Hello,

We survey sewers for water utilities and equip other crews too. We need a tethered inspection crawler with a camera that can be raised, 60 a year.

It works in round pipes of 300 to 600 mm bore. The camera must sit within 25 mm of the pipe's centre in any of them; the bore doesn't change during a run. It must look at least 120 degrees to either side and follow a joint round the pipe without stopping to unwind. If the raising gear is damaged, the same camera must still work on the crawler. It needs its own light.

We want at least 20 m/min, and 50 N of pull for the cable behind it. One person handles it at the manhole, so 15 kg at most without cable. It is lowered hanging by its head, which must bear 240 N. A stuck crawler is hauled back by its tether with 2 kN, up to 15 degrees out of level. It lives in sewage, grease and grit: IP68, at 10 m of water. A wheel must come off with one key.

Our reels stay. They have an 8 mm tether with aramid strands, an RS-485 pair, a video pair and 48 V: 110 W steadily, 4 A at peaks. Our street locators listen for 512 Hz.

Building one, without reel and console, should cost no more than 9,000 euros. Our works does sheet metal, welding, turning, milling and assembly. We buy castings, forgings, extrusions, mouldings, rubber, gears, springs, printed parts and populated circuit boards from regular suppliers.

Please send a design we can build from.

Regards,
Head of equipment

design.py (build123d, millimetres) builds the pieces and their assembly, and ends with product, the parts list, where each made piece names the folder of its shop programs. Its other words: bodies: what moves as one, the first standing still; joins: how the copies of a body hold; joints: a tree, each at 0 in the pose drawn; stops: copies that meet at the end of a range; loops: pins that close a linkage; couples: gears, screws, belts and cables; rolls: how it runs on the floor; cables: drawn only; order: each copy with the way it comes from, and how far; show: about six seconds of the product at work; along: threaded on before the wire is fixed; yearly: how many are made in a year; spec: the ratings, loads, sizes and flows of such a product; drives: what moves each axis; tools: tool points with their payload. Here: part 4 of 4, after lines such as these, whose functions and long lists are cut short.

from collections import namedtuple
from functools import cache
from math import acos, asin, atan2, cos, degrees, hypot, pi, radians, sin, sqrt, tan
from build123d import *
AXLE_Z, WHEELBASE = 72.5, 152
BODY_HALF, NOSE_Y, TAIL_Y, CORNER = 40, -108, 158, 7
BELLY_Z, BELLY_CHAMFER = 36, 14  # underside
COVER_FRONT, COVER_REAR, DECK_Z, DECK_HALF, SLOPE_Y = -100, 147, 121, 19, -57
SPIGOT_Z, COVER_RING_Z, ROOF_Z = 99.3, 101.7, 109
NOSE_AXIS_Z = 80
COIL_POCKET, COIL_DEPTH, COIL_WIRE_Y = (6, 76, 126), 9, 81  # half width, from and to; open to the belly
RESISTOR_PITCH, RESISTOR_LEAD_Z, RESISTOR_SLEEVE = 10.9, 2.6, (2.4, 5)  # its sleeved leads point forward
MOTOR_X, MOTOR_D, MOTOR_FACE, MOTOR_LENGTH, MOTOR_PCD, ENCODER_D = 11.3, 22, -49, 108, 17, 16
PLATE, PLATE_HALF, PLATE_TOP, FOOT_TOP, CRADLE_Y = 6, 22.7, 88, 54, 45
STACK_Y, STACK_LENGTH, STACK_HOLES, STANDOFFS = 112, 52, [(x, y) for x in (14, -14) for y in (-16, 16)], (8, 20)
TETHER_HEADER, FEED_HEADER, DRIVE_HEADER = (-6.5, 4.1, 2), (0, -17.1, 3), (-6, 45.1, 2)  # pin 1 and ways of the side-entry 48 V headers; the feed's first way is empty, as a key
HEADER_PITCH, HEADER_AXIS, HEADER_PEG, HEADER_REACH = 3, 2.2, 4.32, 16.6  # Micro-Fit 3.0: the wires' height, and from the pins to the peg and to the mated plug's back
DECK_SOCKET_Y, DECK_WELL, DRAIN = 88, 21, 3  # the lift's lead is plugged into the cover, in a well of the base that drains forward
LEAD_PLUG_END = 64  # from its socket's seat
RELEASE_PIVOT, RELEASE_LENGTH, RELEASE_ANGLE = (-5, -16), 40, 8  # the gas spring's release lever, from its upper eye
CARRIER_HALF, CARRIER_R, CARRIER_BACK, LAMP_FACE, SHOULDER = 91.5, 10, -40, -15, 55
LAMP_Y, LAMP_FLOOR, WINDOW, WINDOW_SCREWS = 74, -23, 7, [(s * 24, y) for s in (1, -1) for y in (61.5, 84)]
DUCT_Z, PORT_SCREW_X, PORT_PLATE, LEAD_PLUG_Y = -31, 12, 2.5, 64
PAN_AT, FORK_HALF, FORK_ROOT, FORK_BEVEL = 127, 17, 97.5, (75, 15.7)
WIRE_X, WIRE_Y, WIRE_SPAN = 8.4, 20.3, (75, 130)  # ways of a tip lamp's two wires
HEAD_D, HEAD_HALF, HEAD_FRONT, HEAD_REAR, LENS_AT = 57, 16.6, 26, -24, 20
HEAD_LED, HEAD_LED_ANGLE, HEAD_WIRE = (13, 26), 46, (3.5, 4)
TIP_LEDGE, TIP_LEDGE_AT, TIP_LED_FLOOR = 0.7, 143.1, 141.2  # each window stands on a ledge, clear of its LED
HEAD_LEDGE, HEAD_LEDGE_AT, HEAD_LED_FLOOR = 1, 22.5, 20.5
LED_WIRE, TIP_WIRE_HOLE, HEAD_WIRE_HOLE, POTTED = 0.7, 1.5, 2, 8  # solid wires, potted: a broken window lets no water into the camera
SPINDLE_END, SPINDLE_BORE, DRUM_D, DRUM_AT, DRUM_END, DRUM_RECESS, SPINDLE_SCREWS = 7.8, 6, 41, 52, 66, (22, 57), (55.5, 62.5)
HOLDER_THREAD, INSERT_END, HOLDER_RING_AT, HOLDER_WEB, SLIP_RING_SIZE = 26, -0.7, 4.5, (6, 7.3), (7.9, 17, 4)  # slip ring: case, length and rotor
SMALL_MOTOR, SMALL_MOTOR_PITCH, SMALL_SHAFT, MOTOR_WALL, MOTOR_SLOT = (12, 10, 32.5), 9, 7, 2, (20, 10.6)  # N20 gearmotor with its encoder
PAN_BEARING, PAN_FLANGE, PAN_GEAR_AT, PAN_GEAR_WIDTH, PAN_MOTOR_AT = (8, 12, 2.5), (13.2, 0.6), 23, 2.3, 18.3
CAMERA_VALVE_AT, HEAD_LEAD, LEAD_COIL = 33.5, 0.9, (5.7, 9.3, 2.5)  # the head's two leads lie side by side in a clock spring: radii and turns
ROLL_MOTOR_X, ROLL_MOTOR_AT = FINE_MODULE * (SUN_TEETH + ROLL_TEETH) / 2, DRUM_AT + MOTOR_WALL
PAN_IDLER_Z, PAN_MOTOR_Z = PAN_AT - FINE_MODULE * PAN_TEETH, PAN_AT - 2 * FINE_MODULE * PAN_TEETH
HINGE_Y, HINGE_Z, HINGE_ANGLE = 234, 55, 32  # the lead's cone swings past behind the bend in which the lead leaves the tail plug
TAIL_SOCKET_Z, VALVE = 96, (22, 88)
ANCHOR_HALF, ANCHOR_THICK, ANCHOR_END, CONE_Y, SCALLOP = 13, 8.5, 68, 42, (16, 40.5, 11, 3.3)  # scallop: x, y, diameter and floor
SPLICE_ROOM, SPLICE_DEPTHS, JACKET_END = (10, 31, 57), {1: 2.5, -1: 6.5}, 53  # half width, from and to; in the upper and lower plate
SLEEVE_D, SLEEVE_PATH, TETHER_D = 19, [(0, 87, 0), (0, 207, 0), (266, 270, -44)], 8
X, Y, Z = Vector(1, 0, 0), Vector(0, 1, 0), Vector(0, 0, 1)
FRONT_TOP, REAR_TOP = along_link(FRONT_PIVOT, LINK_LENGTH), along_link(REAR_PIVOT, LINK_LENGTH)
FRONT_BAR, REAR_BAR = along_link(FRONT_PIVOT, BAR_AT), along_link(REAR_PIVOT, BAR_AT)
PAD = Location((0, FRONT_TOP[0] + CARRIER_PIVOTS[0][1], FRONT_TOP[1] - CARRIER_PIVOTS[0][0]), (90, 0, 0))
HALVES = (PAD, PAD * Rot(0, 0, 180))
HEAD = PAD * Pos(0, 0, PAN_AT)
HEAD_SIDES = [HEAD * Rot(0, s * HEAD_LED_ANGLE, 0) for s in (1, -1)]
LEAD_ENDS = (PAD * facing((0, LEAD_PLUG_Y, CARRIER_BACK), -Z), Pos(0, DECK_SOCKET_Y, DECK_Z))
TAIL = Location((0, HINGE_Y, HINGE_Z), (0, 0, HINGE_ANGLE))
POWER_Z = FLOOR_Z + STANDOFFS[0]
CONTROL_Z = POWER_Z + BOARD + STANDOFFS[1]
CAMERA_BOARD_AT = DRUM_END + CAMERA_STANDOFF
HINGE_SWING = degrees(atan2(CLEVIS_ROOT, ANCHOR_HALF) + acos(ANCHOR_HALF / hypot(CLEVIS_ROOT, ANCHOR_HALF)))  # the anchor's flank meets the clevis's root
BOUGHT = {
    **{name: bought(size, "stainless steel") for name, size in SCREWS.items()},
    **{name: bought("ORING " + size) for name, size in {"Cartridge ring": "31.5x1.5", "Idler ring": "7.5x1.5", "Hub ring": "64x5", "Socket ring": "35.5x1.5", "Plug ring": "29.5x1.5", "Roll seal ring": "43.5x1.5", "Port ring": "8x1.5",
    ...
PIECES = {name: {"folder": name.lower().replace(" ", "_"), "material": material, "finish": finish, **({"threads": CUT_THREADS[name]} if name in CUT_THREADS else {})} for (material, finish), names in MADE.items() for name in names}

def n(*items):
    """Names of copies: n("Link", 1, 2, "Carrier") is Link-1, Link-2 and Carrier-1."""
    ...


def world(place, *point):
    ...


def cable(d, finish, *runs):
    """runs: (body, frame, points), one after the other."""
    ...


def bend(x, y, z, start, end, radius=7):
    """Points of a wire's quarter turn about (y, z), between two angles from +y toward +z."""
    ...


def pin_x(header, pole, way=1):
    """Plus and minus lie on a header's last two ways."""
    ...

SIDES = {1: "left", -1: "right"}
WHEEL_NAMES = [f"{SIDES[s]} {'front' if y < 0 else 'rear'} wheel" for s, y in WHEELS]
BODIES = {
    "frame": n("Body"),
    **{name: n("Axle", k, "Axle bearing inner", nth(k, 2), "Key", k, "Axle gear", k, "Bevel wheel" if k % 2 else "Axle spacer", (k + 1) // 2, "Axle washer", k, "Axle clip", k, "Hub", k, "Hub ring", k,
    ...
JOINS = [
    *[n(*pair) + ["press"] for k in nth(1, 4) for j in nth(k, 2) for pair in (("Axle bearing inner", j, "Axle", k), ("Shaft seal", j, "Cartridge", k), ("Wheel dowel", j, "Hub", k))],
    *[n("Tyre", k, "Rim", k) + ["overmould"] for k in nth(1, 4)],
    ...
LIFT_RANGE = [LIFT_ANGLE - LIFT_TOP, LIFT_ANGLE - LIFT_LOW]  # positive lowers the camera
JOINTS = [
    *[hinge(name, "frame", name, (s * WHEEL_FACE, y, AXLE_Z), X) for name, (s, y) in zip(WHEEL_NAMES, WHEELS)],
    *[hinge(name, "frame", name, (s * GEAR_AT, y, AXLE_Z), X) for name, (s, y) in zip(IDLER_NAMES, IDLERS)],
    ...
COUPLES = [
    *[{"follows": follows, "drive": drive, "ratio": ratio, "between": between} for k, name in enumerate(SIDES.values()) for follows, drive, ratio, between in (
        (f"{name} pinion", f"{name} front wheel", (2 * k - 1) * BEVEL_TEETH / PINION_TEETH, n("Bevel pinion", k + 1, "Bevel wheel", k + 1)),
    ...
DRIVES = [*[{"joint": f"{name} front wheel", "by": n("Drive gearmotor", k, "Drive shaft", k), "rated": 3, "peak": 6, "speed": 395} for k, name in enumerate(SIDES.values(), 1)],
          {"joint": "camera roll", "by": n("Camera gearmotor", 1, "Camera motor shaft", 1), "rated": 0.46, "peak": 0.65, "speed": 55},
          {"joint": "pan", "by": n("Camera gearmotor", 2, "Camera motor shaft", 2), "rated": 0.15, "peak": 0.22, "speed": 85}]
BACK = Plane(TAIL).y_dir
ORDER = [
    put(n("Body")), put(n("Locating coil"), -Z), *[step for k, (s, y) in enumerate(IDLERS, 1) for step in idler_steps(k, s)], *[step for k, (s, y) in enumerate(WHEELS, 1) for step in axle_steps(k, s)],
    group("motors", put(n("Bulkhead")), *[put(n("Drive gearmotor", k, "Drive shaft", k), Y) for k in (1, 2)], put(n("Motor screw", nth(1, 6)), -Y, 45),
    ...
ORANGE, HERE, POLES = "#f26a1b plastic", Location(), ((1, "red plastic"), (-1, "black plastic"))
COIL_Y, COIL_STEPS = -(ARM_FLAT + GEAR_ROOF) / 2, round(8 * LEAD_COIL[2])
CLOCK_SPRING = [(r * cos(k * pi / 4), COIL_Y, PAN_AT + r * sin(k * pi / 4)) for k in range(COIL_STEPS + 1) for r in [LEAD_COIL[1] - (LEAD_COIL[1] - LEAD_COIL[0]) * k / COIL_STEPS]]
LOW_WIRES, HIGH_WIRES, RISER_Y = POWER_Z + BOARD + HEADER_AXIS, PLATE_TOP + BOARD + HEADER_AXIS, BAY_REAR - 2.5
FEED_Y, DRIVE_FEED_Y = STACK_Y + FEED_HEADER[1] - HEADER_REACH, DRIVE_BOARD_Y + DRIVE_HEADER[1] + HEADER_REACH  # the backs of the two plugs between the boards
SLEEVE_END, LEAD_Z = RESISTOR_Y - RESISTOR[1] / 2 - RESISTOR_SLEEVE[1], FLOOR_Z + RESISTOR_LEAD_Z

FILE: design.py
SERVICE_LOOP = [(-1, 90.5, 106), (-3, 97, 104.5), (-9, 109, 104.5), (-10, 123, 104.5), (0, 133, 104.5), (13, 132, 104), (21, 122, 103), (20, 109, 101.5), (12, 100, 99.5)]
SLACK_LOOP = [(4, 8, -31.5), (9, 0, -30), (5, -8, -28), (-4, -8.5, -26), (-9, -1, -24), (-6, 5.5, -22), (-1, 3.5, -19)]
CABLES = [
    cable(TETHER_D, ORANGE, ("cable end", TAIL, [(0, JACKET_END, 0), (0, 123, 0), (0, 170, 0), (0, 185, 0), (21.3, 212, -3.5), (38, 216, -6.3), (245, 265, -40.5), SLEEVE_PATH[-1], (352, 262, -50), (464, 207, -50)])),
    cable(TETHER_D, ORANGE, ("cable end", TAIL, [(0, CONE_Y, 0), (0, CONE_Y, 30), (-1, CONE_Y + 1, 44), (-6, CONE_Y - 4, 58)]),
          ("frame", HERE, [(-25, 230, 123), (-23, 219, 108), (-19, 225, 91), (-14, 246, 83), (-2, 263, 88), (16, 265, 100), (31, 247, 105), (28, 226, 115), (15, 226, 130), (7, 245, 136),
                           (7, 262, 124), (4, 263, 109), (1, 255, 99), (0, TAIL_Y + 86, TAIL_SOCKET_Z)])),
    cable(8, "#0f4f8f plastic", ("frame", LEAD_ENDS[1], [(0, 0, LEAD_PLUG_END), (0, 3, LEAD_PLUG_END + 14), (0, 19, LEAD_PLUG_END + 42)]), ("rear links", HERE, [(0, 126, 268), (0, 126, 320), (0, 113, 340)]),
          ("carrier", PAD, [(0, 61.5, -119), (0, LEAD_PLUG_Y - 0.5, -112), (0, LEAD_PLUG_Y, CARRIER_BACK - LEAD_PLUG_END)])),
    *[cable(2, colour, ("frame", HERE, [(x_tail, TAIL_Y - 6.5, TAIL_SOCKET_Z), *bend(x_tail, RISER_Y + 7, TAIL_SOCKET_Z - 7, 90, 180), *bend(x, RISER_Y - 7, LOW_WIRES + 7, 0, -90), (x, STACK_Y + TETHER_HEADER[1] + HEADER_REACH / 2, LOW_WIRES)]))
      for pole, colour in POLES for x, x_tail in [(pin_x(TETHER_HEADER, pole), -2.1 - 1.1 * pole)]],
    cable(2.5, "grey plastic", ("frame", HERE, [(2.5, TAIL_Y - 6.5, TAIL_SOCKET_Z), *bend(2.5, STACK_Y + 30.5, TAIL_SOCKET_Z - 8, 90, 180, 8), (2.5, STACK_Y + 22.5, CONTROL_Z + 8)])),
    *[cable(2, colour, ("frame", HERE, [(x, FEED_Y + HEADER_REACH / 2, LOW_WIRES), *bend(x, FEED_Y - 1 + pole, LOW_WIRES + 7, 270, 180), *bend(x_drive, DRIVE_FEED_Y + 1 + pole, HIGH_WIRES - 7, 0, 90), (x_drive, DRIVE_FEED_Y - HEADER_REACH / 2, HIGH_WIRES)]))
      for pole, colour in POLES for x, x_drive in [(pin_x(FEED_HEADER, pole, -1), pin_x(DRIVE_HEADER, pole))]],
    cable(2.5, "red plastic", ("frame", HERE, [(19, STACK_Y - 5, POWER_Z + 8), (25.5, STACK_Y - 3, POWER_Z + 14), (26, STACK_Y, CONTROL_Z + 10), (19, STACK_Y, CONTROL_Z + 8)])),
    *[cable(1.2, "black plastic", ("frame", HERE, [(s * RESISTOR_PITCH / 2, SLEEVE_END, LEAD_Z), (s * RESISTOR_PITCH / 2 + 1.3, y + 1.2, LEAD_Z), (s * RESISTOR_PITCH / 2 + 5, y, LEAD_Z), (19, y, LEAD_Z), (25, y + 1, POWER_Z), (27, y + 2, POWER_Z + 9),
                                                     (23.5, STACK_Y + 4.5 + s, POWER_Z + 15), (19.5, STACK_Y + 5 + s, POWER_Z + 12.5), (19, STACK_Y + 5 + s, POWER_Z + 8)])) for s in SIDES for y in [SLEEVE_END - 4.3 + 0.7 * s]],
    cable(2.5, "grey plastic", ("frame", HERE, [(-4.5, STACK_Y - 15, CONTROL_Z + 7), (-4.5, 88, 93), (-1, 70, 97), (3, 56, 100), (5, 47, PLATE_TOP + 7)])),
    *[cable(3, "black plastic", ("frame", HERE, [(s * 17, y, PLATE_TOP + 9), (s * 16, y + 11, 103), (s * 15, 46, 102), (s * 11, 62, 95), (s * 9, 68, 81), (s * 9, MOTOR_FACE + MOTOR_LENGTH, AXLE_Z + 2)])) for s, y in zip(SIDES, (23, -3))],
    *[cable(2.5, "grey plastic", ("frame", HERE, [(s * 17.5, -30, PLATE_TOP + 7), (s * 19.5, -20, 102), *[(s * 20.5, y, 105) for y in range(-5, 50, 17)], (s * 16, 63, 96), (s * 12, 67, 82), (s * 12, MOTOR_FACE + MOTOR_LENGTH, AXLE_Z + 4)])) for s in SIDES],
    cable(3, "grey plastic", ("frame", HERE, [(-19, STACK_Y, CONTROL_Z + 8), (-18, 104, 95), (-15, 86, 102), (-10, 68, 105), *[(0, y, 105) for y in range(45, -50, -18)], (0, -62, 101), (0, -78, 88), (0, NOSE_Y + 14, NOSE_AXIS_Z)])),
    *[cable(2.2, "grey plastic", ("frame", HERE, [(s * 1.5, DECK_SOCKET_Y, DECK_Z - 5), (s * 1.5, DECK_SOCKET_Y, ROOF_Z + 2), *[(x + s, y, z - 1.2 * s) for x, y, z in SERVICE_LOOP], (s * 5.5 + 0.5, STACK_Y - 20.5, 94), (s * 5.5, STACK_Y - 22, CONTROL_Z + 7)])) for s in SIDES],
    *[cable(1, colour, ("frame", Pos(-0.6 * pole, 0), [(0, COIL_WIRE_Y, BELLY_Z + COIL_DEPTH), (0, COIL_WIRE_Y, 50), (4.5, 81.5, 57), (8, 82, 72), (11, 83, 85), (10.5, 90, 90.5), (7, 96, 89), (5.5, STACK_Y - 15, CONTROL_Z + 7)])) for pole, colour in POLES],
    cable(2.2, "grey plastic", ("carrier", PAD, [(0, LEAD_PLUG_Y, CARRIER_BACK + 5), (0, 56, DUCT_Z - 1), (0, 16, DUCT_Z - 1), *SLACK_LOOP, (0, 0, -14)])),
    cable(1.5, "red plastic", ("carrier", PAD, [(0, LEAD_PLUG_Y, CARRIER_BACK + 5), (0, 62.3, -27), (0, 62.3, -22), (0, 66, LAMP_FLOOR + 3)])),
    cable(1.5, "red plastic", ("carrier", PAD, [(2, LEAD_PLUG_Y, CARRIER_BACK + 5), *[(0, y, DUCT_Z + 2) for y in range(56, -57, -16)], (0, -62.3, -26), (0, -62.3, -22), (0, -66, LAMP_FLOOR + 3)])),
    *[cable(0.5, colour, ("carrier", PAD, [(5.5 * pole, 0, INSERT_END + 3), (4.5 * pole, 0, 4), (2 * pole, 0, 4), (pole, 0, HOLDER_WEB[0] - 0.5)])) for pole, colour in POLES],
    cable(2, "grey plastic", ("camera", PAD, [(0, 0, SPINDLE_END + SLIP_RING_SIZE[1]), (0, 0, 45), (0, 0, DRUM_RECESS[1] + 2), (-0.5, 5, 66), (-1, 14, 68), (-1, 18.4, 72), (-1, 16.5, 77), (0.5, 13.8, CAMERA_BOARD_AT + 5)])),
    cable(1.2, "black plastic", ("camera", PAD, [(-12.5, -5, CAMERA_BOARD_AT + 5), (-10, -2, 80.5), (2, 5, 81.5), (8, 7, 83), (ROLL_MOTOR_X, 5.5, ROLL_MOTOR_AT + SMALL_MOTOR[2] - 2.5)])),
    cable(1.2, "black plastic", ("camera", PAD, [(1, -14.5, CAMERA_BOARD_AT + 5), (2, -16, 81), (3, -15.5, 85), (3, PAN_MOTOR_AT - SMALL_MOTOR[2], PAN_MOTOR_Z)])),
    *[cable(HEAD_LEAD, colour, ("camera", beside, [(-3, 5.7, CAMERA_BOARD_AT + 5), (-4, 2, 79.5), (-4, -8, 80), (-3, -16, 84.5), (0, -20, 88), (2, COIL_Y, 95), (6, COIL_Y, 108), (8.8, COIL_Y, 120), *CLOCK_SPRING[:COIL_STEPS // 2]]),
            ("head", beside, [*CLOCK_SPRING[COIL_STEPS // 2:-1], (-4.9, COIL_Y, PAN_AT + 1.2), (-2.2, COIL_Y, PAN_AT), (0.2, -22.8, PAN_AT), (0.8, -20, PAN_AT), (0, -13, PAN_AT), (0, -7, PAN_AT)]))
      for pole, colour in POLES for beside in [PAD * Pos(0, pole * HEAD_LEAD / 2, pole * HEAD_LEAD / 2)]],
    *[cable(LED_WIRE, colour, ("camera", half * Pos(pole * WIRE_X, 0), [(0, 12, CAMERA_BOARD_AT + 4), (0, 17, WIRE_SPAN[0] + 2), *[(0, WIRE_Y, z) for z in (79, 83, 95, 110, 128, TIP_LED_FLOOR)]])) for half in HALVES for pole, colour in POLES],
    *[cable(LED_WIRE, colour, ("head", place, [(s * HEAD_WIRE[0], pole * HEAD_WIRE[1], z) for z in (7.5, HEAD_LED_FLOOR)])) for s, place in zip(SIDES, HEAD_SIDES) for pole, colour in POLES],
]

product = {
    "name": "Sewer inspection crawler", "yearly": 60, "pieces": {**PIECES, **BOUGHT}, "bodies": BODIES, "joins": JOINS, "joints": JOINTS, "couples": COUPLES, "drives": DRIVES,
    "loops": [{"between": ["rear links", "carrier"], "at": [0, *REAR_TOP], "axis": list(X)}, {"between": ["rear links", "strut rod"], "at": [0, *REAR_BAR], "axis": list(X)}],
    "stops": [{"joint": "lift", "at": LIFT_RANGE[0], "between": n("Link", 1, 3)}, {"joint": "lift", "at": LIFT_RANGE[1], "between": n("Link", 1, "Lift base")},
              *[{"joint": "cable hinge", "at": s * HINGE_SWING - HINGE_ANGLE, "between": n("Upper anchor", "Tail lug")} for s in SIDES]],
    "rolls": {"along": list(-Y), "wheels": [[name, f"Tyre-{k}"] for k, name in enumerate(WHEEL_NAMES, 1)], "driven_by": "left front wheel"},
    "tools": [{"on": "Head-1", "at": world(HEAD, 0, 0, HEAD_FRONT), "payload_kg": 0}],  # its payload, camera and lamps, is among the pieces
    "cables": CABLES, "order": ORDER,
    "show": [{"move": {"lift release": RELEASE_ANGLE}, "seconds": 0.2}, {"move": {"lift": 60, "cable hinge": -HINGE_ANGLE}, "seconds": 1.2}, {"move": {"lift release": 0}, "seconds": 0.2}, {"light": True, "seconds": 0.3},
             {"move": {"left front wheel": 200, "right front wheel": 200}, "seconds": 1.5}, {"move": {"lift release": RELEASE_ANGLE}, "seconds": 0.2}, {"move": {"lift": 0}, "seconds": 1.2}, {"move": {"lift release": 0}, "seconds": 0.2},
             {"move": {"pan": 100}, "seconds": 1}, {"move": {"camera roll": 360}, "seconds": 2}, {"move": {"pan": -40}, "seconds": 1}],
    "spec": {"grams": 12500, "volts": 48, "watts": 110, "ip": 68,
             "loads": [{"on": "Cable barrel-1", "newtons": 2000, "way": list(BACK)}, {"on": "Cable barrel-1", "newtons": 2000, "way": list(BACK * cos(radians(15)) + Z * sin(radians(15)))},
                       {"on": "Head hook-1", "newtons": 240, "way": list(Z)}, {"in": "Body-1", "bar": 1}]},
}
